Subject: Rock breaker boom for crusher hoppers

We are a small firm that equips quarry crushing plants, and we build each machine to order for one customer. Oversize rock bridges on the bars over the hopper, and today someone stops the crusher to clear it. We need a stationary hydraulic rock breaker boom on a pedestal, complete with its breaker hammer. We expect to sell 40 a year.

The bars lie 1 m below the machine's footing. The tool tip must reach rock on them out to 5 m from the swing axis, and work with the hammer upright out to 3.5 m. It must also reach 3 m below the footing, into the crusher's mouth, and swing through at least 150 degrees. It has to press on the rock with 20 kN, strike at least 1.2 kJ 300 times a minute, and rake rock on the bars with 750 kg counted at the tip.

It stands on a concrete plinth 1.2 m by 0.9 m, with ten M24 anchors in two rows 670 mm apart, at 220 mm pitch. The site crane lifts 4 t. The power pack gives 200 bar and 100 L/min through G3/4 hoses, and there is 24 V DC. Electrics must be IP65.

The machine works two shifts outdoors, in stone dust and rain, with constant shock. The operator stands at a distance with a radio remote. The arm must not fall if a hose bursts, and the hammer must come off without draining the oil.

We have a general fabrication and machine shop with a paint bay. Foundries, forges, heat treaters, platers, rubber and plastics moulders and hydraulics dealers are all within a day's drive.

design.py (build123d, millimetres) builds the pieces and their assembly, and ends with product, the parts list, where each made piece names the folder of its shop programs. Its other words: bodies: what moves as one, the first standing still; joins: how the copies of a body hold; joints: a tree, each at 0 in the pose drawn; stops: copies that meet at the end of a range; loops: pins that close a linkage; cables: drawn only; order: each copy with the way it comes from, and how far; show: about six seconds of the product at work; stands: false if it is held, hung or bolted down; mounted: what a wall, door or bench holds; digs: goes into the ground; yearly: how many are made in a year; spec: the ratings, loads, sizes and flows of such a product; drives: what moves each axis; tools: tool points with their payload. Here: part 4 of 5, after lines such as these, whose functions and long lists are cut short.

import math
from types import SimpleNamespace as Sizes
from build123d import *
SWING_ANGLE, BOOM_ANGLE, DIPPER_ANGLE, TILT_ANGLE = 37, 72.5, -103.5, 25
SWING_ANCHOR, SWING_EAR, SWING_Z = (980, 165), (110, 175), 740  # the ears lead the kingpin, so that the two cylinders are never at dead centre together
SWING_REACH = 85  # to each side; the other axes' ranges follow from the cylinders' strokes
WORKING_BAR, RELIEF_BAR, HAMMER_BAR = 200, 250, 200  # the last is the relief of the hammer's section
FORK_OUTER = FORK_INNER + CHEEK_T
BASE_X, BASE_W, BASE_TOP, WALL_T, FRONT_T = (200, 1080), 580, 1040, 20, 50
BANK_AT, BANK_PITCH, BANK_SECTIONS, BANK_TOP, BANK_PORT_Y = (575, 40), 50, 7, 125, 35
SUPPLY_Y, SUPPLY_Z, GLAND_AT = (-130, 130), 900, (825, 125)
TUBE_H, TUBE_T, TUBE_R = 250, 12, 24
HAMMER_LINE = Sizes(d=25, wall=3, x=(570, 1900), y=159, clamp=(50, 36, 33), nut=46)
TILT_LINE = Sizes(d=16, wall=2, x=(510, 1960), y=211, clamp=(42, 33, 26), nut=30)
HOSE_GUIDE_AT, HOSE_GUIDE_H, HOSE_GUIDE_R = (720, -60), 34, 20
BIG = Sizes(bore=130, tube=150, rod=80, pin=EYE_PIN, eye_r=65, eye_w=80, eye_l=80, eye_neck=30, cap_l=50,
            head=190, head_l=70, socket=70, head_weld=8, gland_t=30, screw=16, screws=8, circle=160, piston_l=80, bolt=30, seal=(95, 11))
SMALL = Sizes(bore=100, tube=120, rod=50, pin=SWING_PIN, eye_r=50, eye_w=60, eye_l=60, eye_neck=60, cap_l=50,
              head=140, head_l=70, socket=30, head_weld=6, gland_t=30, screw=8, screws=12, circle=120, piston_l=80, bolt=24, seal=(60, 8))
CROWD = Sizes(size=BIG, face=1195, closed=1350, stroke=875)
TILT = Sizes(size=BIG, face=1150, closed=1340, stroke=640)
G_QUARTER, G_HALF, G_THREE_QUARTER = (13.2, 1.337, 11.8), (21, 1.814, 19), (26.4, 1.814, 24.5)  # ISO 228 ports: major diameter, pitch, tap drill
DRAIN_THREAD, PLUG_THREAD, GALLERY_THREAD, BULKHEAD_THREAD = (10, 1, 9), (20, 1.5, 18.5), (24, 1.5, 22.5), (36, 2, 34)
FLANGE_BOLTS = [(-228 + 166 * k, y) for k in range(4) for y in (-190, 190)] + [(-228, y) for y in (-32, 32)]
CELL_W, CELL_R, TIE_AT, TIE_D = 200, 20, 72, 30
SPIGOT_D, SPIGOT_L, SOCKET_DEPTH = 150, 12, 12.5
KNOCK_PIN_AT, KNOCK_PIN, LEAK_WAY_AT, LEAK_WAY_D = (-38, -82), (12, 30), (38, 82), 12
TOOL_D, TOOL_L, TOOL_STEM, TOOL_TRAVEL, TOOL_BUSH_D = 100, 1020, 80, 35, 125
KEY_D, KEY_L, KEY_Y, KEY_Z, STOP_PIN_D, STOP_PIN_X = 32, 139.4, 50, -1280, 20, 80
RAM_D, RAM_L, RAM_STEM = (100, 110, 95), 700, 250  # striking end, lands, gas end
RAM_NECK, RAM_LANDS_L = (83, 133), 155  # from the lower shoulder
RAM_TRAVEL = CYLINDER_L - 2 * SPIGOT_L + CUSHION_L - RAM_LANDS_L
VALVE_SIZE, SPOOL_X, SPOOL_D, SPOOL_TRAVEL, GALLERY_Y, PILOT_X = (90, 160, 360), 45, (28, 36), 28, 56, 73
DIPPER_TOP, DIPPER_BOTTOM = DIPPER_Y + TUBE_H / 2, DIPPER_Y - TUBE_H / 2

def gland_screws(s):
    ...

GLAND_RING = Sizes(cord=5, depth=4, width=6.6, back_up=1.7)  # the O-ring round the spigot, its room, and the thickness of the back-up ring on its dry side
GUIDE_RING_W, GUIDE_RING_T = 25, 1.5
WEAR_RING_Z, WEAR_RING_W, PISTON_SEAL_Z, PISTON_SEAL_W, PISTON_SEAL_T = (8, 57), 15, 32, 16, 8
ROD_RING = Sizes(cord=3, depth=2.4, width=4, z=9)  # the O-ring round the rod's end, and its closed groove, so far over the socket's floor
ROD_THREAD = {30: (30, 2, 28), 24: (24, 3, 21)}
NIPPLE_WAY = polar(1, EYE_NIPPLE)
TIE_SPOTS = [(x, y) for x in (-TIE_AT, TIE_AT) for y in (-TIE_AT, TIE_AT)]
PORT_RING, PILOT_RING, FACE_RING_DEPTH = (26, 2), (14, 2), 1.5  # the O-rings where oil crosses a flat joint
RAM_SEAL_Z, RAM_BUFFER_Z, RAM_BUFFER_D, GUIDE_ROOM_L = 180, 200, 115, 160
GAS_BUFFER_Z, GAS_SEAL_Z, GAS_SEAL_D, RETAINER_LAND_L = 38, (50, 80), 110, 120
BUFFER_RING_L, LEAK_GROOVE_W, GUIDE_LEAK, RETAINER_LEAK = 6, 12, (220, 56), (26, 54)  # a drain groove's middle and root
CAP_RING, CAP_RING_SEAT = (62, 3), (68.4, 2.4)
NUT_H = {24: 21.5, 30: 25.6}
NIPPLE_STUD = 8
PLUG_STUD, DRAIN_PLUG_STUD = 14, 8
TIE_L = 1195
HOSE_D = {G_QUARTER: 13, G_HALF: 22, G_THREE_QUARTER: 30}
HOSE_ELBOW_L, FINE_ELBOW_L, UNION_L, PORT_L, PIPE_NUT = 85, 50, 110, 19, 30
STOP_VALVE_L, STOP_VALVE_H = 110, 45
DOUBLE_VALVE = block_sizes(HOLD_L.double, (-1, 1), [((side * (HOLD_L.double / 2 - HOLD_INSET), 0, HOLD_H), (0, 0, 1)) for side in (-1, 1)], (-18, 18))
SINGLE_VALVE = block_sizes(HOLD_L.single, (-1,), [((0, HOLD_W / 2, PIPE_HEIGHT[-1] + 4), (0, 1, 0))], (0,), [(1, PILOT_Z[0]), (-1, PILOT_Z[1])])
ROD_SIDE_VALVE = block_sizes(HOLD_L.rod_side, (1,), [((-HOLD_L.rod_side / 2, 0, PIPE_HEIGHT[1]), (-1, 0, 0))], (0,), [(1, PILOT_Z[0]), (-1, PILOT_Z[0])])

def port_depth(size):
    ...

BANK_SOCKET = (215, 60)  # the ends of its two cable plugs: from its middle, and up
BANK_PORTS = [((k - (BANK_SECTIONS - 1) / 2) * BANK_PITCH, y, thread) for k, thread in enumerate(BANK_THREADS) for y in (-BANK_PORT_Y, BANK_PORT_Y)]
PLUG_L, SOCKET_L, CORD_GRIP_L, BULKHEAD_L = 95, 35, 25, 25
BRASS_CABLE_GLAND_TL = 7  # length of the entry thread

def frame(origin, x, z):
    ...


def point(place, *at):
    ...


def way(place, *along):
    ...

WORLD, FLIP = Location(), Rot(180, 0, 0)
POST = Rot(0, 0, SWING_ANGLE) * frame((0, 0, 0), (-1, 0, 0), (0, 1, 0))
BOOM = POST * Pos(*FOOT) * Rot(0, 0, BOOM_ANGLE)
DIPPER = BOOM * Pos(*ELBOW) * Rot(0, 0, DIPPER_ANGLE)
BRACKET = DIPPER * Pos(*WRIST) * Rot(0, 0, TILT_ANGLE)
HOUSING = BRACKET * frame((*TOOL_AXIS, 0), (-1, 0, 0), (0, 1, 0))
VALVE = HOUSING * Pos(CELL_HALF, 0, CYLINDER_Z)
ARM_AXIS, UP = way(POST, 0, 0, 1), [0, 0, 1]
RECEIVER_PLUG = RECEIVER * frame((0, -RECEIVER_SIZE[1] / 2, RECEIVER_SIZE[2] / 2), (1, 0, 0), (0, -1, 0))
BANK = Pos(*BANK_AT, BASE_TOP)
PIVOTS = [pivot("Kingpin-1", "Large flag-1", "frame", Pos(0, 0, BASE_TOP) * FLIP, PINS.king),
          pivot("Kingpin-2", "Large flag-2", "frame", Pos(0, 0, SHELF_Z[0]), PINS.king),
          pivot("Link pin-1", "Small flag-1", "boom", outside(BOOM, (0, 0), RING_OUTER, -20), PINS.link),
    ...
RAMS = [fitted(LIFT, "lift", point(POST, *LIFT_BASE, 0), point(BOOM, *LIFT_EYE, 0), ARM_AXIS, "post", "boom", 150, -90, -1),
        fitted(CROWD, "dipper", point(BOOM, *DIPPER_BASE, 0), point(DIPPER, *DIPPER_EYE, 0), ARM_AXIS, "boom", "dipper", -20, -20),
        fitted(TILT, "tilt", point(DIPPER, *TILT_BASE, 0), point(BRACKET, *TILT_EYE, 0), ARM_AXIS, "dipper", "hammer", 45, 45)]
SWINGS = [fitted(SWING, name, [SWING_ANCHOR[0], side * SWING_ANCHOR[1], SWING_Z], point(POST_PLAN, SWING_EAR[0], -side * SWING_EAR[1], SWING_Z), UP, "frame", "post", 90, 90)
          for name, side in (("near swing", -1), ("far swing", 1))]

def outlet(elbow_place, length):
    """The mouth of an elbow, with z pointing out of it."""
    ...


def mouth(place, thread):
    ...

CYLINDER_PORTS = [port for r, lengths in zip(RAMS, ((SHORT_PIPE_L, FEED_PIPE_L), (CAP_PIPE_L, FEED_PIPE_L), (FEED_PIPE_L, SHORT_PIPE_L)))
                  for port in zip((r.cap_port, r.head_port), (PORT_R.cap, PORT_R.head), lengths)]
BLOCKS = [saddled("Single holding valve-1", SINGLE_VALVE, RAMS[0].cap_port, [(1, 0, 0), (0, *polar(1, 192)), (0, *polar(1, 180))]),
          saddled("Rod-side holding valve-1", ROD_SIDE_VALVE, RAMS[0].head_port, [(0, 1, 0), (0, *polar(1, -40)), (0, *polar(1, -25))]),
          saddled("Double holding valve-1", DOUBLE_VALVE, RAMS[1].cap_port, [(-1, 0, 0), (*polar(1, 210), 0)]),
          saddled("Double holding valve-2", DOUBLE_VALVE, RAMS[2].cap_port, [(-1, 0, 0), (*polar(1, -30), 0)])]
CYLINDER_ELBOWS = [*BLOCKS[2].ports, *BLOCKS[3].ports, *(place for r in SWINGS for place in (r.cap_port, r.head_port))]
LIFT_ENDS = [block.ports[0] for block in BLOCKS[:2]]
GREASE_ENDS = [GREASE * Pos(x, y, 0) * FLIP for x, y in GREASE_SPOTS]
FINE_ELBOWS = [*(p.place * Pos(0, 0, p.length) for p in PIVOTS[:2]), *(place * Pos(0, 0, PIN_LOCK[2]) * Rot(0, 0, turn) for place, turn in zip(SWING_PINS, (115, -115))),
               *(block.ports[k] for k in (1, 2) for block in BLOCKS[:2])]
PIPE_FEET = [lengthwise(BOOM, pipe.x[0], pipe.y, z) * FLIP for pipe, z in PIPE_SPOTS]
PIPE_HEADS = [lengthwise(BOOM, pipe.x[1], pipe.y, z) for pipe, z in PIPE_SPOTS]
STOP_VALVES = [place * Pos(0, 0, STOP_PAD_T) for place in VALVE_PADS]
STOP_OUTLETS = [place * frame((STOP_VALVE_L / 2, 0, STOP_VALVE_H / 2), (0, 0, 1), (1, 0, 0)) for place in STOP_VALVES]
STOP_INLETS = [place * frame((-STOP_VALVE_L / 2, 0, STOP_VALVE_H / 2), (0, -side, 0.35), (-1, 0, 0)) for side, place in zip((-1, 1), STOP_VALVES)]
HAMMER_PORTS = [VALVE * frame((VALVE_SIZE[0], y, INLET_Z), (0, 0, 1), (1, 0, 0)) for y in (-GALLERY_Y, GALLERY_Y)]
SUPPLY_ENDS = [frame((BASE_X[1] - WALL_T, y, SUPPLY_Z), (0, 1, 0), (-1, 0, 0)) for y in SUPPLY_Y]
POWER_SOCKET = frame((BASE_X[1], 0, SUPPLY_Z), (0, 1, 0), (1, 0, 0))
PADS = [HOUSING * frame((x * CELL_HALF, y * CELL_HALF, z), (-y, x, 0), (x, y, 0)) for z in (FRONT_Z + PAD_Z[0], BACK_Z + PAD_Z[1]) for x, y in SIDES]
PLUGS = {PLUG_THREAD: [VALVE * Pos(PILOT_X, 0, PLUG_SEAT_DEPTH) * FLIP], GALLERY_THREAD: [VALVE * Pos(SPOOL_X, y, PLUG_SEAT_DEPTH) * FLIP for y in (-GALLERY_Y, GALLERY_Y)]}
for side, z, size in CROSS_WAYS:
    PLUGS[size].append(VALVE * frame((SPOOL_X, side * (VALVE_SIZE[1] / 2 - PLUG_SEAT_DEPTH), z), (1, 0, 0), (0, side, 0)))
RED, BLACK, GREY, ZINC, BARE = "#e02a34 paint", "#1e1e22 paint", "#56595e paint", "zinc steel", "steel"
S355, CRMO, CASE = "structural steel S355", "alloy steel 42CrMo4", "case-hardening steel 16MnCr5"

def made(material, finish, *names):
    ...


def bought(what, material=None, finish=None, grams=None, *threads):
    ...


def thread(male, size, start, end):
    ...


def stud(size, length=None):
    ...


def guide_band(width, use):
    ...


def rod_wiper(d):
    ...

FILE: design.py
# All O-rings, here and in the hammer, are of 90 Shore A.
def seals(prefix, s):
    root = s.bore - 2 * GLAND_RING.depth
    return {f"{prefix} wiper": rod_wiper(s.rod),
            f"{prefix} rod seal": bought(f"rod seal {s.rod} x {s.seal[0]} x {s.seal[1] - 1}, polyurethane u-cup, 400 bar", "TPU", "blue rubber"),
            f"{prefix} guide ring": guide_band(GUIDE_RING_W, f"{s.rod} rod"),
            f"{prefix} wear ring": guide_band(WEAR_RING_W, f"{s.bore} bore"),
            f"{prefix} piston seal": bought(f"double-acting piston seal {s.bore} x {s.bore - 2 * PISTON_SEAL_T} x {PISTON_SEAL_W}, polyurethane, 400 bar", "TPU", "blue rubber"),
            f"{prefix} gland O-ring": bought(f"ORING {root}x{GLAND_RING.cord}", "rubber NBR"),
            f"{prefix} back-up ring": bought(f"endless back-up ring {root} x {s.bore} x {GLAND_RING.back_up}, polyurethane 55 Shore D, 400 bar", "TPU", "blue rubber"),
            f"{prefix} rod O-ring": bought(f"ORING {s.rod - 1}x{ROD_RING.cord}", "rubber NBR")}


def block_threads(b):
    return [thread(False, size, at, Vector(at) - Vector(outward) * port_depth(size)) for size, at, outward in b.ports]


def m24_lock_nut(finish):
    return bought("prevailing-torque hexagon nut ISO 7040 M24, class 10", "steel", finish, None, thread(False, (24, 3), (0, 0, 0), (0, 0, NUT_H[24])))


HOLDING = f"counterbalance valve for 16S pipe, G1/2, 60 L/min, 350 bar, set to {RELIEF_BAR} bar, pilot ratio 4.5"
RECEIVER_UNIT = "industrial radio receiver with valve drivers and stop relay, 24 V 8 A, IP65, sold with its keyed and latched 24-pole plug"
GLAND_UNIT = "brass cable gland M20 x 1.5, cable 7 to 13 mm, IP68"
PIECES = {
    **made(S355, GREY, "Pedestal runner", "Pedestal end", "Runner rib"),
    **made(S355, RED, "Sole plate", "Base near side", "Base far side", "Base front", "Base rear", "Base top", "Hatch cover", "Hose collar", "Kingpin shelf",
           "Kingpin ring", "Base rib", "Shelf gusset", "Swing stop", "Swing lug", "Post side", "Post spine", "Post front", "Post web", "Post knuckle",
           "Knuckle boss", "Swing ear", "Post boss", "Boom tube", "Boom foot plate", "Boom head plate", "Foot cheek", "Head cheek", "Boom boss", "Clamp tab",
           "Dipper tube", "Dipper end plate", "Dipper cheek", "Nose side", "Nose top", "Nose bottom", "Elbow web", "Dipper boss", "Valve pad", "Hose guide",
           "Hub", "Fork ring", "Large flag", "Small flag", "Keeper pad", "Bracket flange", "Bracket ear", "Bracket horn", "Horn boss", "Horn web",
           "Guide tongue", "Housing flange", "Near shell", "Far shell", "Near hood", "Far hood", "Near band", "Far band", "Lower back", "Hood slope", "Upper back",
           "Claw plate", "Foot plate", "Flange gusset", "Front gusset", "Gas port ring", "Guide plate", "Horn tie", "Pin lock", "Grease block"),
    **made(S355, BLACK, "Boom pipe", "Lift barrel", "Dipper barrel", "Tilt barrel", "Swing barrel", "Cylinder eye", "Swing eye", "Cylinder cap", "Swing cap",
           "Cylinder head", "Swing head", "Cylinder gland", "Swing gland", "Rod neck", "Feed pipe", "Cap pipe", "Short pipe", "Tilt pipe", "Valve saddle"),
    **made(S355, "chrome", "Lift rod", "Dipper rod", "Tilt rod", "Swing rod"),
    **made(S355, ZINC, "Keeper", "Shim"),
    **made(S355, BARE, "Cylinder piston", "Swing piston", "Stop tube"),
    **made(CRMO, BARE, "Kingpin", "Link pin", "Post pin", "Boom pin", "Dipper pin", "Horn pin", "Swing pin"),
    **made(CRMO, "blackened steel", "Front head", "Back head", "Valve block", "Valve cap", "Tool retainer"),
    **made(CASE, "blackened steel", "Guide block", "Hammer cylinder", "Seal retainer"),
    **made(CASE, BARE, "Kingpin bush", "Link bush", "Cylinder bush", "Swing bush", "Lower tool bush", "Upper tool bush", "Valve spool"),
    **made("phosphor bronze", "bronze", "Thrust washer"),
    **made("rubber NBR", "black rubber", "Lower buffer", "Upper buffer"),
    **made("PA6", "white plastic", "Wear pad"),
    "Sole bolt": bought("ISO4017 M24x100", finish="blackened steel"), "Sole nut": m24_lock_nut(ZINC), "Sole washer": bought("ISO7089 M24"),
    "Flange bolt": bought("ISO4017 M24x110", finish=RED), "Flange nut": m24_lock_nut(RED), "Flange washer": bought("ISO7089 M24", finish=RED),
    "Cover bolt": bought("ISO4017 M12x25"), "Bank bolt, thread lock": bought("ISO4017 M12x25"), "Keeper bolt, thread lock": bought("ISO4017 M12x25"), "Valve cap bolt, thread lock": bought("ISO4017 M12x35"),
    "Clamp bolt, thread lock": bought("ISO4762 M6x40"), "Receiver screw": bought("ISO4762 M8x20"), "Shut-off screw, thread lock": bought("ISO4762 M8x55"), "Pad screw, thread lock": bought("ISO10642 M10x25"),
    "Cylinder gland screw": bought("ISO4762 M16x55", finish="blackened steel"), "Swing gland screw": bought("ISO4762 M8x45", finish="blackened steel"),
    "Saddle screw, thread lock": bought("ISO4762 M8x55", finish="blackened steel"), "Accumulator screw, thread lock": bought("ISO4762 M12x30"),
    "Valve screw, thread lock": bought("ISO4762 M16x90"),
    "Swing piston bolt, thread lock": bought("socket cap screw DIN 912 M24 x 70, 12.9", "steel", "blackened steel", None, stud(ROD_THREAD[24], 70)),
    "Cylinder piston bolt, thread lock": bought("socket cap screw DIN 912 M30x2 x 80, 12.9", "steel", "blackened steel", None, stud(ROD_THREAD[30], 80)),
    "Tie bolt": bought(f"stud bolt M30 x {TIE_L}, 10.9", "steel", "blackened steel", None,
                       thread(True, (TIE_D, 3.5), (0, 0, 0), (0, 0, 60)), thread(True, (TIE_D, 3.5), (0, 0, TIE_L), (0, 0, TIE_L - 80))),
    "Tie nut": bought("hexagon nut DIN 934 M30, class 10", "steel", "blackened steel", None, thread(False, (TIE_D, 3.5), (0, 0, 0), (0, 0, NUT_H[TIE_D]))),
    "Tie washer": bought("hardened washer DIN 6916 for M30", "steel", "blackened steel"),
    "Stop pin": bought(f"slotted spring pin ISO 8752 {STOP_PIN_D} x {CELL_W}", "spring steel", "blackened steel"),
    "Knock pin": bought("slotted spring pin ISO 8752 {} x {}".format(*KNOCK_PIN), "spring steel", "blackened steel"),
    "Circlip": {**bought("shaft circlip DIN 471 50 x 2, groove 47 x 2.15", "spring steel", "blackened spring steel", 9.8), "flexible": True},
    "Grease nipple": bought("grease nipple G1/4, cone head to DIN 71412", "steel", ZINC, 12, stud(G_QUARTER, NIPPLE_STUD)),
    "Screw plug": bought("screw plug DIN908 M20x1.5, steel, hexagon socket 10, with sealing edge", "mild steel S235", ZINC, 42, stud(PLUG_THREAD, PLUG_STUD)),
    "Gallery plug": bought("screw plug M24x1.5, steel, hexagon socket 12, with sealing edge", "mild steel S235", ZINC, 62, stud(GALLERY_THREAD, PLUG_STUD)),
    "Drain plug": bought("screw plug DIN908 M10x1, steel, hexagon socket 5, with sealing edge", "mild steel S235", ZINC, 7, stud(DRAIN_THREAD, DRAIN_PLUG_STUD)),
    "Dust seal": bought("pin dust seal 80 x 95 x 7, polyurethane", "TPU", "black rubber"),
    **seals("Cylinder", BIG), **seals("Swing", SMALL),
    "Spigot O-ring": bought(f"ORING {SPIGOT_D - 5}x3", "rubber NBR"), "Valve cap O-ring": bought("ORING {}x{}".format(*CAP_RING), "rubber NBR"),
    "Port O-ring": bought("ORING {}x{}".format(*PORT_RING), "rubber NBR"), "Pilot O-ring": bought("ORING {}x{}".format(*PILOT_RING), "rubber NBR"),
    "Drain O-ring": bought("ORING {}x{}".format(*PILOT_RING), "rubber NBR"),
    "Lower buffer ring": bought(f"breaker buffer ring {RAM_D[0]} x {RAM_BUFFER_D} x {BUFFER_RING_L}, polyurethane, 400 bar", "TPU", "blue rubber"),
    "Upper buffer ring": bought(f"breaker buffer ring {RAM_D[2]} x {GAS_SEAL_D} x {BUFFER_RING_L}, polyurethane, 400 bar", "TPU", "blue rubber"),
    "Piston oil seal": bought("breaker oil seal 100 x 120 x 12, polyurethane, 400 bar", "TPU", "blue rubber"),
    "Piston gas seal": bought(f"breaker gas seal {RAM_D[2]} x {GAS_SEAL_D} x 10, polyurethane, 400 bar", "TPU", "blue rubber"),
    "Piston wiper": rod_wiper(RAM_D[0]),
    "Tool": bought(f"breaker moil point {TOOL_D} x {TOOL_L}, 42CrMo4, 52 HRC", "steel", "blackened steel"),
    # The piston is no stock part. It is longer than this shop's lathe takes, and a piston maker turns, carburises and grinds it to this drawing
    "Hammer piston": bought(f"breaker piston made to drawing, 18CrNiMo7-6, case 2 deep at 60 HRC, ground h6: {RAM_L} long, stem {RAM_D[0]} x {RAM_STEM}, "
                            f"lands {RAM_D[1]} x {RAM_LANDS_L}, necked to {RAM_D[0]} from {RAM_NECK[0]} to {RAM_NECK[1]} above their lower shoulder, gas end {RAM_D[2]}", "steel", BARE),
    "Accumulator": bought("flanged hydraulic diaphragm accumulator for breakers, 0.5 L, 250 bar, charged to 60 bar", "steel", BLACK, 5500),
    "Gas valve": bought("nitrogen charging valve G1/2", "steel", ZINC, None, stud(G_HALF)),
    "Valve bank": bought("sectional proportional valve bank, 5 spools, 120 L/min, 250 bar, 24 V 1.2 A solenoids, flow limits, load checks, main, port and cross-line reliefs",
                         "cast iron", BLACK, 42000,
                         *(thread(False, size, (x, y, BANK_TOP), (x, y, BANK_TOP - PORT_L)) for x, y, size in BANK_PORTS)),
    "Radio receiver": bought(RECEIVER_UNIT, "PC", "#f0562c plastic", 1600),
    "Receiver plug": bought(RECEIVER_UNIT, "aluminium", "#6a6d70 paint", 350),
    "Power socket": bought("bulkhead socket, 4 poles 24 V 16 A, keyed, M20x1.5, with cord grip, IP67", "brass", "nickel", 70, stud(PLUG_THREAD, WALL_T)),
    "Cable gland body": bought(GLAND_UNIT, "brass", "nickel-plated", 27.6, stud(PLUG_THREAD, BRASS_CABLE_GLAND_TL)),
    "Cable gland seal": bought(GLAND_UNIT, "rubber", "black", 1.5), "Cable gland nut": bought(GLAND_UNIT, "brass", "nickel-plated", 18),
    "Edge trim": bought("clip-on edge trim for 20 mm plate, cut from the roll", "rubber NBR", "black rubber"),
    "Guide trim": bought("clip-on edge trim for 12 mm plate, cut from the roll", "rubber NBR", "black rubber"),
    "Supply port": bought("bulkhead coupling M36x2, G3/4 female at both ends, 350 bar", "steel", ZINC, None, stud(BULKHEAD_THREAD, WALL_T),
                          thread(False, G_THREE_QUARTER, (0, 0, -WALL_T), (0, 0, PORT_L - WALL_T)), thread(False, G_THREE_QUARTER, (0, 0, BULKHEAD_L), (0, 0, BULKHEAD_L - PORT_L))),
    "Single holding valve": bought(f"single {HOLDING}, G1/4 pilot and branch ports", "steel", BLACK, 3000, *block_threads(SINGLE_VALVE)),
    "Rod-side holding valve": bought(f"single in-line {HOLDING}, G1/4 pilot and branch ports", "steel", BLACK, 2600, *block_threads(ROD_SIDE_VALVE)),
    "Double holding valve": bought(f"double {HOLDING}", "steel", BLACK, 3900, *block_threads(DOUBLE_VALVE)),
    "Shut-off valve": bought("high-pressure block ball valve G3/4, 315 bar", "steel", ZINC, 1500,
                             *(thread(False, G_THREE_QUARTER, (k * STOP_VALVE_L / 2, 0, STOP_VALVE_H / 2), (k * (STOP_VALVE_L / 2 - PORT_L), 0, STOP_VALVE_H / 2)) for k in (-1, 1))),
    "Pipe clamp": bought(f"half of a pipe clamp DIN 3015-1, {HAMMER_LINE.d} mm", "PP", "#8d9094 plastic"),
    "Tilt clamp": bought(f"half of a pipe clamp DIN 3015-1, {TILT_LINE.d} mm", "PP", "#8d9094 plastic"),
    # Each fitting has its sealing ring, and a swivel nut by which its hose comes off; they are drawn as one piece
    "Fine hose end": bought("crimped hose end DN6, G1/4 stud, 400 bar", "steel", ZINC, None, stud(G_QUARTER)),
    "Fine hose elbow": bought("crimped hose elbow DN6, with its swivel nut on a G1/4 stud adapter, 400 bar", "steel", ZINC, None, stud(G_QUARTER)),
    "Small hose end": bought("crimped hose end DN12, G1/2 stud, 275 bar", "steel", ZINC, None, stud(G_HALF)),
    "Large hose end": bought("crimped hose end DN19, G3/4 stud, 350 bar", "steel", ZINC, None, stud(G_THREE_QUARTER)),
    "Small hose elbow": bought("crimped hose elbow DN12, adjustable G1/2 stud, 275 bar", "steel", ZINC, None, stud(G_HALF)),
    "Large hose elbow": bought("crimped hose elbow DN19, adjustable G3/4 stud, 350 bar", "steel", ZINC, None, stud(G_THREE_QUARTER)),
    "Banjo": bought("banjo ring G1/2 with cutting-ring outlet 16S and two sealing edges, 315 bar", "steel", BLACK),
    "Banjo bolt": bought("hollow banjo bolt G1/2, 315 bar", "steel", ZINC, None, stud(G_HALF)),
    "Pipe union": bought("cutting-ring union 25S with crimped hose end DN19, 350 bar", "steel", ZINC),
    "Tilt union": bought("cutting-ring union 16S with crimped hose end DN12, 275 bar", "steel", ZINC),
}


def copies(name, *numbers):
    return [f"{name}-{k}" for k in numbers]


def first(count, *names):
    return [f"{name}-{k + 1}" for name in names for k in range(count)]


def nth(k, per, *names):
    """The k-th set, counted from 0, where each set has per copies."""
    return [f"{name}-{k * per + i + 1}" for name in names for i in range(per)]


def grease_fitting(k):
    """What is screwed into the end of pivot k's pin: a kingpin has a grease line, a link pin a nipple, a cylinder's pin nothing."""
    return nth(k, 1, "Fine hose elbow") if k < 2 else nth(k - 2, 1, "Grease nipple") * (k < 5)


def pivot_copies(*numbers):
    return [name for k in numbers for name in (PIVOTS[k].pin, PIVOTS[k].flag, *nth(k, 1, "Keeper pad", "Keeper"), *nth(k, 2, "Keeper bolt, thread lock"), *grease_fitting(k))]


def hub_copies(k):
    return [*nth(k, 1, "Hub"), *nth(k, 2, "Link bush", "Dust seal", "Shim")]


def block_copies(k, saddles, pipes, banjos, fittings):
    """The names of a saddle block's copies; banjos: the numbers of the ports that it is piped to."""
    return Sizes(name=BLOCKS[k].name, block=BLOCKS[k], saddles=copies("Valve saddle", *saddles), screws=[name for i in saddles for name in nth(i - 1, 2, "Saddle screw, thread lock")],
                 pipes=pipes, banjos=copies("Banjo", *banjos), bolts=copies("Banjo bolt", *banjos), ports=[CYLINDER_PORTS[i - 1][0] for i in banjos], fittings=fittings)


SADDLED = [[block_copies(0, (1, 2), ["Short pipe-1"], (1,), ["Small hose end-11", *copies("Fine hose elbow", 5, 7)]),
            block_copies(1, (3, 4), ["Feed pipe-1"], (2,), ["Small hose end-12", *copies("Fine hose elbow", 6, 8)])],
           [block_copies(2, (5, 6), ["Cap pipe-1", "Feed pipe-2"], (3, 4), copies("Small hose elbow", 1, 2))],
           [block_copies(3, (7, 8), ["Feed pipe-3", "Short pipe-2"], (5, 6), copies("Small hose elbow", 3, 4))]]


def cylinder_copies(r):
    """The names of one cylinder's copies."""
    big = r.c.size is BIG
    k, kind = (RAMS.index(r), "Cylinder") if big else (SWINGS.index(r), "Swing")
    parts = ("cap", "head", "gland", "wiper", "rod seal", "guide ring", "back-up ring", "gland O-ring", "piston", "piston seal", "rod O-ring")
    n = Sizes(**{part.lower().replace(" ", "_").replace("-", "_"): f"{kind} {part}-{k + 1}" for part in parts})
    n.barrel, n.rod = (f"{r.name.title()} {part}-1" if big else f"Swing {part}-{k + 1}" for part in ("barrel", "rod"))
    n.piston_bolt = f"{kind} piston bolt, thread lock-{k + 1}"
    n.eyes, n.bushes, n.wear_rings = (nth(k, 2, f"{kind} {part}") for part in ("eye", "bush", "wear ring"))
    n.screws, n.neck, n.stop_tube = nth(k, r.c.size.screws, f"{kind} gland screw"), nth(k, 1, "Rod neck") * big, ["Stop tube-1"] * (r.c is TILT)
    n.blocks, n.hose_ends = (SADDLED[k], []) if big else ([], nth(k + 2, 2, "Small hose elbow"))
    n.nipples = [[f"Grease nipple-{2 * k + i}"] * big for i in (4, 5)]
    n.gland_seals = [n.wiper, n.rod_seal, n.guide_ring, n.back_up_ring, n.gland_o_ring]
    return n


CYLINDERS = [(r, cylinder_copies(r)) for r in RAMS + SWINGS]
CELL_BLOCKS = first(1, "Front head", "Guide block", "Hammer cylinder", "Seal retainer", "Back head")
BODIES = {
    "frame": ["Sole plate-1"],
    "post": [*first(1, "Post spine", "Post front"), *first(2, "Post side", "Post web", "Post knuckle", "Knuckle boss", "Kingpin bush", "Swing ear", "Post boss"),
             *hub_copies(0), *pivot_copies(5), *nth(1, 2, "Swing pin", "Pin lock", "Circlip"), *copies("Grease nipple", 10, 11)],
    "boom": [*first(1, "Boom tube", "Boom foot plate", "Boom head plate"), *first(2, "Foot cheek", "Head cheek", "Boom pipe", "Tilt pipe"), *first(8, "Pipe clamp", "Tilt clamp"),
             *first(4, "Boom boss", "Fork ring", "Clamp tab", "Pipe union", "Tilt union"), *first(16, "Clamp bolt, thread lock"), *pivot_copies(2, 3, 6, 7)],
    "dipper": [*first(1, "Dipper tube", "Nose top", "Nose bottom", "Elbow web", "Hose guide", "Guide trim"), *first(4, "Dipper boss", "Shut-off screw, thread lock"),
               *first(2, "Dipper end plate", "Dipper cheek", "Nose side", "Valve pad", "Shut-off valve", "Large hose elbow"),
               *copies("Large hose end", 7, 8), *hub_copies(1), *hub_copies(2), *pivot_copies(8, 9)],
    "hammer": [*CELL_BLOCKS, *pivot_copies(4, 10), *copies("Fork ring", 5, 6), *copies("Large hose end", 9, 10), "Grease nipple-16",
               *first(1, "Bracket flange", "Horn web", "Guide tongue", "Housing flange", "Near shell", "Far shell", "Near band", "Far band", "Lower back",
                      "Hood slope", "Upper back", "Claw plate", "Foot plate", "Lower tool bush", "Upper tool bush", "Piston oil seal", "Piston wiper",
                      "Gas valve", "Valve block", "Valve cap", "Valve cap O-ring", "Accumulator", "Near hood", "Far hood", "Lower buffer ring", "Upper buffer ring"),
               *first(2, "Bracket ear", "Bracket horn", "Horn boss", "Horn tie", "Tool retainer", "Piston gas seal", "Screw plug", "Pilot O-ring", "Drain O-ring"),
               *first(3, "Guide plate", "Lower buffer", "Upper buffer", "Spigot O-ring", "Stop pin", "Gas port ring", "Port O-ring", "Drain plug"),
               *first(4, "Tie bolt", "Tie washer", "Knock pin", "Valve cap bolt, thread lock", "Valve screw, thread lock", "Accumulator screw, thread lock"),
               *first(5, "Gallery plug"), *first(4, "Flange gusset"), *first(2, "Front gusset"), *first(8, "Wear pad", "Tie nut"), *first(10, "Flange bolt", "Flange nut"),
               *first(16, "Pad screw, thread lock"), *first(20, "Flange washer")],
    "tool": ["Tool-1"], "hammer piston": ["Hammer piston-1"], "spool": ["Valve spool-1"]}
for r, n in CYLINDERS:
    BODIES[f"{r.name} barrel"] = [n.barrel, n.cap, n.head, n.gland, n.eyes[0], n.bushes[0], *n.nipples[0], *n.screws, *n.gland_seals, *n.hose_ends,
                                  *(name for b in n.blocks for name in (b.name, *b.saddles, *b.screws, *b.pipes, *b.banjos, *b.bolts, *b.fittings))]
    BODIES[f"{r.name} rod"] = [n.rod, n.eyes[1], n.bushes[1], *n.nipples[1], n.piston, n.piston_seal, n.rod_o_ring, n.piston_bolt, *n.wear_rings, *n.neck, *n.stop_tube]


# ---------------------------------------------------------------- joins
def each(kind, ones, others):
    """Every one of the first with every one of the second."""
    return [[a, b, kind] for a in ones for b in others]


def pairs(kind, ones, others):
    return [[a, b, kind] for a, b in zip(ones, others)]


BASE_SIDES, BASE_ENDS, SHELLS = first(1, "Base near side", "Base far side"), first(1, "Base front", "Base rear"), first(1, "Near shell", "Far shell")
HOODS, BANDS = first(1, "Near hood", "Far hood"), first(1, "Near band", "Far band")
KEEPER_SEATS = ["Kingpin shelf-4", "Kingpin shelf-1", "Fork ring-1", "Fork ring-3", "Fork ring-5", "Post side-1",
                "Head cheek-1", "Foot cheek-1", "Dipper cheek-1", "Dipper cheek-1", "Bracket horn-1"]
JOINS = [
    *each("weld", first(2, "Pedestal runner"), first(2, "Pedestal end")), *(join for k in (0, 1) for join in each("weld", nth(k, 1, "Pedestal runner"), nth(k, 5, "Runner rib"))),
    ["Base near side-1", "Grease block-1", "weld"], *pairs("weld", copies("Swing lug", 2, 2) + copies("Swing ear", 2, 2), first(4, "Pin lock")),
    *each("weld", first(1, "Sole plate", "Base top"), BASE_SIDES + BASE_ENDS), *each("weld", BASE_SIDES, BASE_ENDS + first(2, "Base rib")),
    *each("weld", ["Base front-1"], first(4, "Kingpin shelf") + first(2, "Base rib", "Shelf gusset", "Swing stop")),
    *each("weld", first(1, "Kingpin shelf", "Sole plate"), first(2, "Shelf gusset")), *each("weld", first(2, "Kingpin shelf"), first(2, "Swing stop")),
    *pairs("weld", first(4, "Kingpin shelf"), first(4, "Kingpin ring")), *each("weld", ["Base rear-1", *BASE_SIDES], first(2, "Swing lug")), ["Base top-1", "Hose collar-1", "weld"],
    ["Edge trim-1", "Base top-1", "clamp"], ["Guide trim-1", "Hose guide-1", "clamp"],
    *each("weld", first(2, "Post side"), first(1, "Post spine", "Post front", "Hub") + first(2, "Post web", "Post knuckle", "Swing ear")),
    *each("weld", ["Post spine-1"], first(2, "Post web", "Post knuckle", "Swing ear")), *each("weld", ["Post front-1"], first(2, "Post web")),
    *pairs("weld", first(2, "Post knuckle", "Post side"), first(2, "Knuckle boss", "Post boss")), *pairs("press", first(2, "Kingpin bush"), first(2, "Knuckle boss")),
    *each("weld", ["Boom tube-1"], first(1, "Boom foot plate", "Boom head plate") + first(2, "Foot cheek", "Head cheek")),
    *each("weld", ["Boom foot plate-1"], first(2, "Foot cheek")), *each("weld", ["Boom head plate-1"], first(2, "Head cheek")),
    *pairs("weld", first(2, "Head cheek", "Foot cheek"), first(4, "Boom boss")), *pairs("weld", first(2, "Foot cheek", "Head cheek", "Bracket ear"), first(6, "Fork ring")),
    *pairs("weld", [f"{cheek} cheek-{k}" for k in (1, 2) for cheek in ("Foot", "Head")], first(4, "Clamp tab")),
    *(join for side in (0, 1) for clamp, pipe in (("Pipe clamp", "Boom pipe"), ("Tilt clamp", "Tilt pipe"))
      for join in each("clamp", nth(side, 2, clamp) + nth(side + 2, 2, clamp), nth(side, 1, pipe))),
    # A nut drives a cutting ring into the pipe, here and on the cylinders
    *pairs("crimp", first(4, "Pipe union", "Tilt union"), 2 * first(2, "Boom pipe") + 2 * first(2, "Tilt pipe")),
    *each("weld", ["Dipper tube-1"], first(2, "Dipper end plate", "Dipper cheek", "Valve pad") + first(1, "Elbow web", "Hose guide")),
    *each("weld", first(2, "Dipper cheek"), ["Hub-2", "Elbow web-1"]), *pairs("weld", 2 * first(2, "Dipper cheek"), first(4, "Dipper boss")),
    *each("weld", first(2, "Nose side"), ["Dipper tube-1", "Nose top-1", "Nose bottom-1", "Hub-3"]),
    *each("weld", first(1, "Nose top", "Nose bottom"), ["Dipper tube-1", "Hub-3"]),
    *(join for k in range(3) for join in each("press", nth(k, 2, "Link bush", "Dust seal"), nth(k, 1, "Hub"))),
    *([p.pin, p.flag, "weld"] for p in PIVOTS), *pairs("weld", KEEPER_SEATS, first(len(PIVOTS), "Keeper pad")),
    *each("weld", ["Bracket flange-1"], first(2, "Bracket ear", "Bracket horn", "Horn tie") + first(1, "Horn web", "Guide tongue")),
    *pairs("weld", first(2, "Bracket ear", "Bracket horn"), 2 * first(2, "Horn tie")),
    *each("weld", first(2, "Bracket horn"), ["Horn web-1"]), *pairs("weld", first(2, "Bracket horn"), first(2, "Horn boss")),
    *([*pair, "weld"] for pair in (SHELLS, HOODS, BANDS)),
    *each("weld", SHELLS, first(1, "Lower back", "Hood slope", "Upper back") + first(2, "Guide plate")),
    *pairs("weld", 2 * SHELLS + HOODS + ["Upper back-1"], HOODS + BANDS + first(3, "Gas port ring")),
    *each("weld", BANDS, first(1, "Lower back", "Claw plate", "Foot plate") + first(2, "Guide plate")), *each("weld", HOODS, ["Upper back-1", "Guide plate-3"]),
    *each("weld", ["Housing flange-1"], HOODS + first(4, "Flange gusset") + first(2, "Front gusset") + ["Upper back-1"]),
    *(join for side in (0, 1) for join in each("weld", [HOODS[side]], nth(side, 2, "Flange gusset") + nth(side, 1, "Front gusset"))),
    *pairs("press", 2 * first(4, "Knock pin"), CELL_BLOCKS[:4] + CELL_BLOCKS[1:]),
    *each("press", first(1, "Lower tool bush", "Upper tool bush") + first(3, "Stop pin"), ["Front head-1"]), ["Stop tube-1", "Cylinder piston-3", "weld"],
    *each("press", first(1, "Piston oil seal", "Lower buffer ring"), ["Guide block-1"]), *each("press", [*first(2, "Piston gas seal"), "Upper buffer ring-1"], ["Seal retainer-1"]),
    *(join for name in ("Lower buffer", "Upper buffer") for join in pairs("glue", first(3, name), first(3, name)[1:]))]
for r, n in CYLINDERS:
    rod_end = [n.rod, *n.neck, n.eyes[1]]
    JOINS += [*each("weld", [n.cap], [n.eyes[0], n.barrel]), [n.barrel, n.head, "weld"], *pairs("weld", rod_end, rod_end[1:]), *pairs("press", [*n.bushes, n.rod_seal], [*n.eyes, n.gland])]
    for b in n.blocks:
        JOINS += [*pairs("crimp", b.banjos, b.pipes), *each("crimp", [b.name], b.pipes), *each("weld", b.saddles, [n.barrel])]


# ---------------------------------------------------------------- joints and drives
def joint(name, kind, on, moves, place, axis, span=None, **more):
    return {"name": name, "type": kind, "on": on, "moves": moves, "at": list(place.position), "axis": axis, **({"range": list(span)} if span else {}), **more}


def turns(r, hinge, sign):
    """How far a cylinder turns its hinge from the drawn pose, when closed and when fully out."""
    a, b = (math.dist(place.position, hinge.position) for place in (r.place, r.end))
    now, closed, out = (math.degrees(math.acos((a * a + b * b - c * c) / (2 * a * b))) for c in (r.length, r.c.closed, r.c.closed + r.c.stroke))
    return [math.trunc(sign * (angle - now) * 1000) / 1000 for angle in (closed, out)]


TOOL_UP, SWING_RANGE = way(HOUSING, 0, 0, 1), (-SWING_REACH - SWING_ANGLE, SWING_REACH - SWING_ANGLE)
ARM_TURNS = {"boom": turns(RAMS[0], BOOM, 1), "dipper": turns(RAMS[1], DIPPER, -1), "tilt": turns(RAMS[2], BRACKET, -1)}  # 104, 102 and 117 degrees
JOINTS = [joint("swing", "hinge", "frame", "post", Pos(0, 0, SWING_Z), UP, SWING_RANGE),
          # Each stands on the oil that its piston's seal and its holding valve shut in the barrel.
          *(joint(name, "hinge", r.on, r.moves, place, ARM_AXIS, sorted(ARM_TURNS[name]), holds_by=[n.piston_seal, n.barrel])
            for name, place, (r, n) in zip(ARM_TURNS, (BOOM, DIPPER, BRACKET), CYLINDERS)),
          joint("blow", "slide", "hammer", "hammer piston", HOUSING, TOOL_UP, (0, RAM_TRAVEL), holds_by="load"),
          joint("tool", "slide", "hammer", "tool", HOUSING, TOOL_UP, (0, TOOL_TRAVEL), after={"blow": TOOL_TRAVEL + 5}, holds_by="load"),
          joint("spool", "slide", "hammer", "spool", VALVE * Pos(SPOOL_X, 0, 0), TOOL_UP, (0, SPOOL_TRAVEL), holds_by="load")]
STOPS = [{"joint": name, "at": at, "between": list(between)} for name, at, *between in (
    ("swing", SWING_RANGE[0], "Post side-2", "Swing stop-2"), ("swing", SWING_RANGE[1], "Post side-1", "Swing stop-1"),
    *((name, closed, n.piston, n.cap) for (name, (closed, _)), (_, n) in zip(ARM_TURNS.items(), CYLINDERS)),
    *((name, out, [n.piston, *n.stop_tube][-1], n.gland) for (name, (_, out)), (_, n) in zip(ARM_TURNS.items(), CYLINDERS)),
    ("blow", 0, "Hammer piston-1", "Guide block-1"), ("blow", RAM_TRAVEL, "Hammer piston-1", "Seal retainer-1"),
    ("tool", 0, "Tool-1", "Tool retainer-1"), ("tool", TOOL_TRAVEL, "Tool-1", "Upper tool bush-1"),
    ("spool", 0, "Valve spool-1", "Valve block-1"), ("spool", SPOOL_TRAVEL, "Valve spool-1", "Valve cap-1"))]
LOOPS = []
for r, n in CYLINDERS:
    # The arm's cylinders run from cap to gland. The swing's only follow the post, which meets its own stops 8 mm before their pistons would.
    travel = [math.trunc((length - r.length) * 1000) / 1000 for length in (r.c.closed, r.c.closed + r.c.stroke) if r in RAMS]
    JOINTS += [joint(f"{r.name} trunnion", "hinge", r.on, f"{r.name} barrel", r.place, r.axis),
               joint(f"{r.name} stroke", "slide", f"{r.name} barrel", f"{r.name} rod", r.end, way(r.place, 0, 0, 1), travel)]
    STOPS += [{"joint": f"{r.name} stroke", "at": at, "between": pair} for at, pair in zip(travel, ([n.piston, n.cap], [[n.piston, *n.stop_tube][-1], n.gland]))]
    LOOPS += [{"between": [f"{r.name} rod", r.moves], "at": list(r.end.position), "axis": r.axis}]


def newtons(r, bar):
    """The dipper's and the tilt's cylinder raise their load by pulling, on the ring round the rod."""
    return round(bar / 10 * math.pi / 4 * (r.c.size.bore ** 2 - (r.c.size.rod ** 2 if r.c in (CROWD, TILT) else 0)), -2)


# The swing has 48 kN m in the middle, where one cylinder pushes and the other, cross-connected to it, pulls; outward it has 25 at 60 degrees and 14 at 75.
# From 68 degrees the longer cylinder is over centre and works against the other: 12 kN m leave a stop and 5.6 run onto it, against
# the spear's cushion. No weight loads the swing; its closed spool and cross-line reliefs hold it. The hammer's piston cycles by itself.
# The swing is one axis, and is listed by its near cylinder
DRIVES = [{"joint": f"{r.name} stroke", "by": [n.barrel, n.piston], "rated": newtons(r, WORKING_BAR), "peak": newtons(r, RELIEF_BAR), "speed": speed, "brake": r in RAMS}
          for (r, n), speed in zip(CYLINDERS, (38, 40, 20, 19))]

# ---------------------------------------------------------------- hoses and leads
def line(d, start, spots, end, finish="black rubber"):
    """start and end: (body, a mouth with z pointing out of it). spots: (body, frame, x, y, z) between them."""
    bodies = [start[0], *(spot[0] for spot in spots), end[0]]
    points = [start[1].position, *(Vector(point(*spot[1:])) for spot in spots), end[1].position]
    between = [list(((c - b).normalized() + (b - a).normalized()).normalized()) for a, b, c in zip(points, points[1:], points[2:])]
    ways = [way(start[1], 0, 0, 1), *between, way(end[1], 0, 0, -1)]
    return {"d": d, "finish": finish, "through": [[body, list(at), along] for body, at, along in zip(bodies, points, ways)]}


def via(body, *spots):
    place = {"frame": WORLD, "post": POST, "lift barrel": POST, "boom": BOOM, "dipper": DIPPER, "hammer": HOUSING}[body]
    return [(body, place, *spot) for spot in spots]


DN6, DN12, DN19 = HOSE_D.values()
GUARDED = "#77797c plastic"
BANK_MOUTH = [("frame", mouth(BANK * Pos(x, y, BANK_TOP), size)) for x, y, size in BANK_PORTS]
FOOT_MOUTH, HEAD_MOUTH = ([("boom", place * Pos(0, 0, UNION_L)) for place in ends] for ends in (PIPE_FEET, PIPE_HEADS))
LIFT_MOUTH = [("lift barrel", mouth(place, G_HALF)) for place in LIFT_ENDS]  # cap, head
ELBOW_MOUTH = [(f"{r.name} barrel", outlet(place, HOSE_ELBOW_L)) for k, r in enumerate(RAMS[1:] + SWINGS) for place in CYLINDER_ELBOWS[2 * k:2 * k + 2]]  # cap, head
FINE_MOUTH = [(body, outlet(place, FINE_ELBOW_L)) for body, place in zip(["frame"] * 4 + ["lift barrel"] * 4, FINE_ELBOWS)]
GREASE_MOUTH = [("frame", mouth(place, G_QUARTER)) for place in GREASE_ENDS]
BANK_PLUG = [("frame", BANK * frame((side * BANK_SOCKET[0], 0, BANK_SOCKET[1]), (0, 0, 1), (side, 0, 0))) for side in (-1, 1)]
GUIDE_SPOT = (HOSE_GUIDE_AT[0] + TUBE_T / 2, DIPPER_TOP + HOSE_GUIDE_H, HOSE_GUIDE_AT[1])

# Supplies, both from the power pack, which stands apart:
#   oil, 200 bar, 100 L/min: two G3/4 ports in the rear wall, DN19 hoses to the bank's inlet section (main relief 250 bar)
#   24 V DC, 10 A fuse: the socket in the rear wall, 4 x 1.5 mm2 to the bank's harness, and through it to the receiver
# Drivers: the receiver has ten 2 A outputs, for two 1.2 A solenoids on each of five spools; 18 x 1 mm2 lead from its plug to the bank.
#   swing: sections 1 and 2, 16 L/min, four DN12 hoses; each cylinder's cap is joined to the other's head
#   boom: section 3, 30 L/min; dipper: section 4, 32 L/min; two DN12 hoses each, to the holding valves
#   two DN6 hoses round the lift barrel cross-pilot its valves: one holds the arm up, the other holds the tool down on the rock
#   tilt: section 5, 16 L/min, and hammer: section 6, 100 L/min; hoses, the boom's pipes, hoses again, to the holding valve and through the shut-off valves
#   Sections 3 to 5 are open to the return in neutral, so that a holding valve can also relieve its cylinder.
# All hoses are compact ones to ISO 18752, for 280 bar or more: DN6 bends to a radius of 50, DN12 to 90 and DN19 to 120.
# The stop button is on the operator's radio remote: the receiver's stop relay drops all solenoids, so that the spools close, and,
# through two cores of the socket, the pump's contactor. The operator watches the tool, so there are no encoders.
CABLES = [
    line(DN12, BANK_MOUTH[0], via("frame", (430, 75, 1370), (480, 210, 1370), (550, 265, 1210), (595, 230, 1050), (580, 175, 895)), ELBOW_MOUTH[7]),
    line(DN12, BANK_MOUTH[1], via("frame", (440, 195, 1385), (505, 345, 1295), (545, 230, 1040), (600, 70, 935), (610, -105, 875), (550, -170, 845)), ELBOW_MOUTH[5]),
    line(DN12, BANK_MOUTH[2],
         via("frame", (500, 80, 1410), (550, 250, 1385), (625, 275, 1190), (630, 225, 1050), (640, 80, 935), (660, -95, 865), (730, -160, 835)),
         ELBOW_MOUTH[4]),
    line(DN12, BANK_MOUTH[3], via("frame", (520, 140, 1360), (615, 250, 1335), (670, 260, 1165), (665, 200, 990), (705, 170, 870)), ELBOW_MOUTH[6]),
    line(DN12, BANK_MOUTH[4],
         via("frame", (445, 5, 1405), (215, 30, 1365)) + via("post", (25, 1215, 180), (365, 1090, 210), (455, 880, 150))
         + via("lift barrel", (410, 725, 100), (405, 660, -10), (480, 665, -95)),
         LIFT_MOUTH[1]),
    line(DN12, BANK_MOUTH[5],
         via("frame", (535, 70, 1355), (430, 110, 1620), (160, 200, 1440)) + via("post", (45, 1170, 280), (285, 1105, 205), (410, 930, 255)) + via("lift barrel", (530, 865, 240)),
         LIFT_MOUTH[0]),
    line(DN12, BANK_MOUTH[6],
         via("frame", (585, 35, 1465), (600, 230, 1650)) + via("post", (-675, 1605, 170), (-345, 1465, 235)) + via("boom", (385, 525, 145), (530, 450, 45)),
         ELBOW_MOUTH[1]),
    line(DN12, BANK_MOUTH[7],
         via("frame", (610, 145, 1475), (610, 380, 1690)) + via("post", (-650, 1790, 180), (-390, 1775, 150)) + via("boom", (420, 700, 20), (380, 490, -50)),
         ELBOW_MOUTH[0]),
    line(DN12, BANK_MOUTH[8],
         via("frame", (635, -45, 1505), (565, -75, 1810)) + via("post", (-200, 1990, -340), (-40, 1795, -295)) + via("boom", (325, 505, -300), (240, 350, -185)),
         FOOT_MOUTH[1]),
    line(DN12, BANK_MOUTH[9],
         via("frame", (625, 185, 1450), (535, 415, 1500)) + via("post", (-565, 1455, 225), (-355, 1415, 285)) + via("boom", (220, 545, 265), (265, 290, 170)),
         FOOT_MOUTH[3]),
    line(DN19, BANK_MOUTH[10],
         via("frame", (635, -20, 1585), (555, -45, 1890), (350, -120, 1985), (190, -175, 1785), (150, -200, 1430)) + via("boom", (310, 245, -215)),
         FOOT_MOUTH[0]),
    line(DN19, BANK_MOUTH[11], via("frame", (665, 195, 1465), (555, 465, 1510)) + via("post", (-585, 1435, 295), (-330, 1400, 340)) + via("boom", (310, 235, 210)), FOOT_MOUTH[2]),
    line(DN19, BANK_MOUTH[12],
         via("frame", (725, -50, 1405), (730, -185, 1445), (740, -295, 1355), (750, -280, 1165), (785, -175, 1010), (875, -145, 920)),
         ("frame", mouth(SUPPLY_ENDS[0], G_THREE_QUARTER))),
    line(DN19, BANK_MOUTH[13],
         via("frame", (740, 125, 1385), (775, 240, 1425), (805, 345, 1355), (815, 360, 1220), (805, 195, 1015), (880, 150, 925)),
         ("frame", mouth(SUPPLY_ENDS[1], G_THREE_QUARTER))),
    line(DN12, HEAD_MOUTH[1],
         via("boom", (2335, 275, -170)) + via("dipper", (-415, 400, -160), (-440, 620, -120), (-315, 705, -70), (-140, 650, -15), (70, 610, 25), (350, 645, 75)),
         ELBOW_MOUTH[2]),
    line(DN12, HEAD_MOUTH[3],
         via("boom", (2300, 330, 180)) + via("dipper", (-535, 415, 160), (-475, 515, 55), (-250, 430, -30), (-45, 405, -50), (505, 410, -60),
                                             GUIDE_SPOT, (830, 410, -30), (955, 430, 90), (985, 495, 165), (950, 580, 195)),
         ELBOW_MOUTH[3]),
    line(DN19, HEAD_MOUTH[0],
         via("boom", (2140, 90, -190), (2160, -60, -215)) + via("dipper", (260, 5, -230), (385, -75, -210), (520, -75, -200), (615, 15, -195)),
         ("dipper", outlet(STOP_INLETS[0], HOSE_ELBOW_L)), GUARDED),
    line(DN19, HEAD_MOUTH[2],
         via("boom", (2145, 85, 190), (2155, -70, 200)) + via("dipper", (240, -5, 210), (360, -75, 220), (500, -75, 230), (610, 20, 215)),
         ("dipper", outlet(STOP_INLETS[1], HOSE_ELBOW_L))),
    # The hammer's two hoses are 1,850 long or more, so that they hang slack behind the flange with the tilt cylinder closed.
    line(DN19, ("dipper", mouth(STOP_OUTLETS[0], G_THREE_QUARTER)),
         via("dipper", (1115, 200, -205), (1270, 35, -260)) + via("hammer", (810, -185, -130), (910, -115, -280), (870, -65, -445), (595, -20, -510)),
         ("hammer", mouth(HAMMER_PORTS[0], G_THREE_QUARTER)), GUARDED),
    line(DN19, ("dipper", mouth(STOP_OUTLETS[1], G_THREE_QUARTER)),
         via("dipper", (1085, 185, 155), (1165, 0, 185)) + via("hammer", (880, 270, -90), (985, 325, -345), (805, 275, -515), (520, 115, -545)),
         ("hammer", mouth(HAMMER_PORTS[1], G_THREE_QUARTER))),
    line(14, ("frame", RECEIVER_PLUG * Pos(0, 0, PLUG_L)),
         via("frame", (365, -330, 570), (275, -335, 680), (280, -325, 1005), (280, -250, 1090), (270, -60, 1095)),
         BANK_PLUG[0]),
    line(10, ("frame", POWER_SOCKET * Pos(0, 0, -WALL_T - CORD_GRIP_L) * FLIP),
         via("frame", (905, 45, 880), (840, 90, 905), (815, 120, 965), (*GLAND_AT, 1015), (*GLAND_AT, 1070), (845, 120, 1145), (885, 75, 1155), (870, 30, 1125)),
         BANK_PLUG[1]),
    line(DN6, FINE_MOUTH[4], [], FINE_MOUTH[5]),
    line(DN6, FINE_MOUTH[6], [], FINE_MOUTH[7]),
    line(DN6, GREASE_MOUTH[0], via("frame", (900, -290, 355), (900, -215, 320), (870, -65, 445), (850, 0, 680), (740, 0, 840), (445, 0, 850), (225, 0, 825)), FINE_MOUTH[0]),
    line(DN6, GREASE_MOUTH[1], via("frame", (920, -285, 350), (915, -175, 315), (835, -80, 385), (570, 0, 610), (350, 0, 650), (240, 0, 655)), FINE_MOUTH[1]),
    line(DN6, GREASE_MOUTH[2], via("frame", (970, -285, 345), (970, -205, 325), (945, -50, 485), (915, -15, 695), (920, -45, 800)), FINE_MOUTH[2]),
    line(DN6, GREASE_MOUTH[3], via("frame", (995, -285, 345), (995, -190, 320), (950, 10, 510), (915, 20, 745), (930, 60, 815)), FINE_MOUTH[3])]


# ---------------------------------------------------------------- order of assembly
def put(names, place=None, along=(0, 0, 1), travel=100):
    names = [names] if isinstance(names, str) else names
    return [{"put": names, **({"from": way(place, *along), "travel": travel} if place else {})}]


def threaded_in(names, place, *moves):
    """By several straight moves, given from the piece's place outward."""
    return [{**put(names)[0], "path": [list(Vector(point(place, *move)) - place.position) for move in moves]}]


def wound(bands):
    """Strip from the roll, curled into its groove or clipped round its edge"""
    return [{"put": bands, "in_place": "wound"}]


def sides(names, place, travel=100, along=(0, 0, 1)):
    """The first half from the keepers' side, the second from the other."""
    half = len(names) // 2
    return put(names[:half], place, -Vector(along), travel) + put(names[half:], place, along, travel)


def screwed(names, places, travel=30):
    return [step for name, place in zip(names, places) for step in put(name, place, travel=travel)]


def in_turn(names, *how):
    return [step for name in names for step in put(name, *how)]


def aside(name, steps, *how):
    return [{"group": name, "steps": steps}, *put("@" + name, *how)]


X, Y, Z, BACK, LEFT, DOWN = (1, 0, 0), (0, 1, 0), (0, 0, 1), (-1, 0, 0), (0, -1, 0), (0, 0, -1)


def pad_steps(*numbers):
    return [step for k in numbers for step in put(nth(k, 1, "Keeper pad"), PIVOTS[k].place, DOWN, 30)]


def hub_steps(place, *numbers, closing=()):
    """The hubs, and the plates that close on them, are the last to be welded in; the bushes follow when the link is line-bored and painted."""
    return [*in_turn([f"Hub-{k + 1}" for k in numbers], place, DOWN, 260), *closing,
            *(step for k in numbers for name in ("Link bush", "Dust seal", "Shim") for step in sides(nth(k, 2, name), place, 90))]


def pin_steps(*numbers):
    return [step for k in numbers for p in [PIVOTS[k]] for step in (
        *aside(f"pin {k + 1}", put(p.pin) + put(p.flag, p.place, DOWN, 30), p.place, DOWN, p.length + 5), *put(nth(k, 1, "Keeper"), p.place, DOWN, 20),
        *put(nth(k, 2, "Keeper bolt, thread lock"), p.place, DOWN, 30), *in_turn(grease_fitting(k), p.place, Z, 15))]


def block_steps(b):
    """The block takes its fittings, pipes and banjos on the bench, and goes on the barrel with them."""
    piped = [step for pipe, ring, place in zip(b.pipes, b.banjos, b.ports) for step in in_turn([pipe, ring], place, BACK, 20)]
    return [*aside(b.name.lower().replace("-", " "), put(b.name) + screwed(b.fittings, b.block.ports, 20) + piped, b.block.place, Z, 50),
            *screwed(b.bolts, b.ports, 65), *put(b.screws, b.block.place, Z, 65)]


def cylinder_steps(r, n):
    gland_steps = put(n.gland) + in_turn([n.rod_seal, n.wiper], r.place, Z, 50) + wound([n.guide_ring]) + in_turn([n.back_up_ring, n.gland_o_ring], r.place, DOWN, 80)
    piston_steps = put(n.piston) + in_turn(n.stop_tube, r.place) + put(n.piston_seal, r.place, DOWN, 90) + wound(n.wear_rings) + put(n.rod_o_ring, r.place, Z, 200)
    rod_steps = [*put(n.rod), *in_turn([*n.neck, n.eyes[1]], r.place), *put(n.bushes[1], r.place, Y), *aside(f"{r.name} gland", gland_steps, r.place, DOWN, 700),
                 *aside(f"{r.name} piston", piston_steps, r.place, DOWN, 200), *put(n.piston_bolt, r.place, DOWN, 150)]
    return [*put(n.cap), *put(n.eyes[0], r.place, DOWN), *in_turn([n.barrel, n.head], r.place),
            *(step for b in n.blocks for step in put(b.saddles, b.block.place, Z, 40)), *put(n.bushes[0], r.place, Y),
            *aside(f"{r.name} rod", rod_steps, r.place, Z, 700),
            *(step for name, (x, y) in zip(n.screws, gland_screws(r.c.size)) for step in threaded_in(name, r.head, (0, 0, 60), (3 * x, 3 * y, 0))),
            *(step for b in n.blocks for step in block_steps(b)), *(step for names, eye in zip(n.nipples, r.eyes) for step in in_turn(names, eye, (*NIPPLE_WAY, 0), 15)),
            *screwed(n.hose_ends, (r.cap_port, r.head_port), 20)]


def ram_steps(k, along):
    r, n = CYLINDERS[k]
    return aside(f"{r.name} cylinder", cylinder_steps(r, n), r.place, along, 300)


def swing_steps(k):
    """Lengthwise through the middle of the front window and then sideways between the lugs, before the post."""
    r, n = CYLINDERS[3 + k]
    name, ahead, in_window = f"{r.name} cylinder", Vector(way(r.place, *Z)), point(r.place, 0, 0, SWING_ANCHOR[0] - BASE_X[0] - FRONT_T / 2)
    return [{"group": name, "steps": cylinder_steps(r, n)}, *threaded_in("@" + name, WORLD, (0, -in_window[1], 0), 95 * ahead, (0, 0, -20), 1100 * ahead)]


def union_steps(name):
    """Both feet, then both heads; each slides off its pipe's end and comes away sideways."""
    return [step for k in range(4) for step in threaded_in(nth(k, 1, name), BOOM, (30 if k > 1 else -30, 0, 0), (0, 0, 100 if k % 2 else -100))]


def shut_off_steps(k):
    """The elbow is screwed in while the valve can still be turned."""
    steps = put(nth(k, 1, "Shut-off valve")) + put(nth(k, 1, "Large hose elbow"), DIPPER, BACK, 20) + put(nth(k + 6, 1, "Large hose end"), DIPPER, X, 20)
    return aside(f"shut-off valve {k + 1}", steps, STOP_VALVES[k])


PEDESTAL_STEPS = put("Pedestal runner-1") + put(first(2, "Pedestal end"), WORLD, Y) + put("Pedestal runner-2", WORLD, Y) + sides(first(10, "Runner rib"), WORLD, 100, Y)
BASE_STEPS = [*put("Sole plate-1"), *put(BASE_ENDS, WORLD), *put(first(2, "Base rib"), WORLD, X), *put(first(2, "Swing lug"), WORLD, BACK), *put(first(2, "Pin lock"), WORLD),
              *sides(BASE_SIDES, WORLD, 100, Y), *put("Grease block-1", WORLD, LEFT),
              *put(first(2, "Shelf gusset"), WORLD, BACK), *put(first(4, "Kingpin shelf"), WORLD, BACK, 200), *put(first(2, "Swing stop"), WORLD, BACK, 200),
              *put(first(4, "Kingpin ring"), WORLD, Z, 50), *put("Base top-1", WORLD), *put("Hose collar-1", WORLD), *pad_steps(0, 1)]
POST_STEPS = [*put("Post spine-1"), *put(first(2, "Post web"), POST, X), *put("Post front-1", POST, X), *sides(first(2, "Post side"), POST),
              *put(first(2, "Post knuckle", "Swing ear"), POST, BACK, 150), *put(nth(1, 2, "Pin lock"), WORLD, Z, 20),
              *sides(first(2, "Knuckle boss"), WORLD, 110), *sides(first(2, "Post boss"), POST), *pad_steps(5),
              *hub_steps(POST, 0), *sides(first(2, "Kingpin bush"), WORLD, 110)]
BOOM_STEPS = [*put("Boom tube-1"), *sides(first(1, "Boom foot plate", "Boom head plate"), BOOM, 50, X), *sides(first(2, "Foot cheek"), BOOM), *sides(first(2, "Head cheek"), BOOM),
              *sides(copies("Boom boss", 1, 3, 2, 4), BOOM, 120), *sides(copies("Fork ring", 1, 3, 2, 4), BOOM), *sides(first(4, "Clamp tab"), BOOM), *pad_steps(2, 3, 6, 7),
              *(step for clamp, pipe in (("Pipe clamp", "Boom pipe"), ("Tilt clamp", "Tilt pipe"))
                for names in (first(4, clamp), first(2, pipe), nth(1, 4, clamp)) for step in sides(names, BOOM)),
              *sides(first(16, "Clamp bolt, thread lock"), BOOM, 60), *union_steps("Pipe union"), *union_steps("Tilt union")]
DIPPER_STEPS = [*put("Dipper tube-1"), *sides(first(2, "Dipper end plate"), DIPPER, 50, X), *put("Elbow web-1", DIPPER, LEFT), *sides(first(2, "Dipper cheek"), DIPPER),
                *sides(first(2, "Nose side"), DIPPER), *sides(copies("Dipper boss", 1, 3, 2, 4), DIPPER), *sides(first(2, "Valve pad"), DIPPER), *put("Hose guide-1", DIPPER, Y), *pad_steps(8, 9),
                *hub_steps(DIPPER, 1, 2, closing=sides(first(1, "Nose bottom", "Nose top"), DIPPER, 100, Y)),
                *shut_off_steps(0), *shut_off_steps(1), *sides(first(4, "Shut-off screw, thread lock"), DIPPER, 60), *wound(["Guide trim-1"])]
VALVE_STEPS = [*put("Valve block-1"), *screwed(first(2, "Screw plug"), PLUGS[PLUG_THREAD]), *screwed(first(5, "Gallery plug"), PLUGS[GALLERY_THREAD]),
               *put("Valve spool-1", VALVE, Z, 110), *in_turn(first(1, "Valve cap O-ring", "Valve cap"), VALVE),
               *put(first(4, "Valve cap bolt, thread lock"), VALVE, Z, 40), *put(first(2, "Port O-ring", "Pilot O-ring"), VALVE, BACK, 10)]
CELL_STEPS = [*put("Front head-1"), *sides(first(1, "Lower tool bush", "Upper tool bush"), HOUSING, 130), *put("Stop pin-3", HOUSING, LEFT, 210), *put("Grease nipple-16", HOUSING, X, 15),
              *(step for k, (x, y) in enumerate(TIE_SPOTS) for step in put(nth(k, 1, "Tie nut"), HOUSING, (x, y, 0), 70)),
              *put("Knock pin-1", HOUSING),
              *aside("guide block", put("Guide block-1") + in_turn(first(1, "Piston wiper", "Piston oil seal", "Lower buffer ring", "Spigot O-ring"), HOUSING, Z, 140), HOUSING),
              *put(["Knock pin-2", "Drain O-ring-1"], HOUSING), *put("Hammer cylinder-1", HOUSING), *put(["Knock pin-3", "Drain O-ring-2"], HOUSING), *put("Hammer piston-1", HOUSING, Z, 580),
              *aside("seal retainer", put("Seal retainer-1") + put("Upper buffer ring-1", HOUSING, DOWN, 70) + put(first(2, "Piston gas seal"), HOUSING, Z, 180)
                     + sides(copies("Spigot O-ring", 2, 3), HOUSING, 20), HOUSING, Z, 200),
              *put("Knock pin-4", HOUSING), *put("Back head-1", HOUSING), *put(first(4, "Tie bolt"), HOUSING, Z, TIE_L), *put(first(4, "Tie washer"), HOUSING), *put(nth(1, 4, "Tie nut"), HOUSING),
              *put(first(3, "Drain plug"), HOUSING, Y, 15), *put("Gas valve-1", HOUSING, X, 20), *aside("valve", VALVE_STEPS, HOUSING, X), *put(first(4, "Valve screw, thread lock"), HOUSING, X, 120),
              *aside("accumulator", put("Accumulator-1") + put("Port O-ring-3", HOUSING, BACK, 10), HOUSING, X, 20), *put(first(4, "Accumulator screw, thread lock"), HOUSING, X, 110),
              *screwed(first(8, "Wear pad"), PADS), *(step for k, place in enumerate(PADS) for step in put(nth(k, 2, "Pad screw, thread lock"), place, Z, 30))]
BRACKET_STEPS = [*put("Bracket flange-1"), *put("Horn web-1", HOUSING), *(step for name in ("Bracket horn", "Horn tie", "Bracket ear") for step in sides(first(2, name), BRACKET)),
                 *put("Guide tongue-1", HOUSING, DOWN),
                 *sides(first(2, "Horn boss"), BRACKET, 45), *sides(copies("Fork ring", 5, 6), BRACKET), *pad_steps(4, 10)]
HAMMER_STEPS = [*put("Near shell-1"), *put("Near hood-1", HOUSING), *put("Near band-1", HOUSING, DOWN), *put(first(3, "Guide plate"), HOUSING, Y, 130),
                *in_turn(first(1, "Lower back", "Hood slope", "Upper back", "Claw plate", "Far shell", "Far hood", "Far band"), HOUSING, Y, 130),
                *put("Foot plate-1", HOUSING, DOWN), *put("Housing flange-1", HOUSING),
                *sides(first(4, "Flange gusset"), HOUSING, 100, Y), *put(first(2, "Front gusset"), HOUSING, BACK),
                *sides(first(2, "Gas port ring"), HOUSING, 30, Y), *put("Gas port ring-3", HOUSING, X, 30),
                *in_turn(first(3, "Lower buffer"), HOUSING, Z, 1500),
                *aside("power cell", CELL_STEPS, HOUSING, Z, 1500), *in_turn(first(3, "Upper buffer"), HOUSING), *aside("bracket", BRACKET_STEPS, HOUSING, Z, 220),
                *(step for part, lift in (("Flange washer", 10), ("Flange bolt", 115)) for name, (x, y) in zip(first(10, part), FLANGE_BOLTS)
                  for step in threaded_in(name, HOUSING, (0, 0, lift), (0, y, 0) if abs(y) > FORK_OUTER else (-250, 0, 0))),
                *put(nth(1, 10, "Flange washer"), HOUSING, DOWN, 55), *put(first(10, "Flange nut"), HOUSING, DOWN, 55), *put("Tool-1", HOUSING, DOWN, 450),
                *put(first(2, "Tool retainer"), HOUSING, BACK, 280), *put(first(2, "Stop pin"), HOUSING, LEFT, 230), *put(copies("Large hose end", 9, 10), HOUSING, X, 130)]
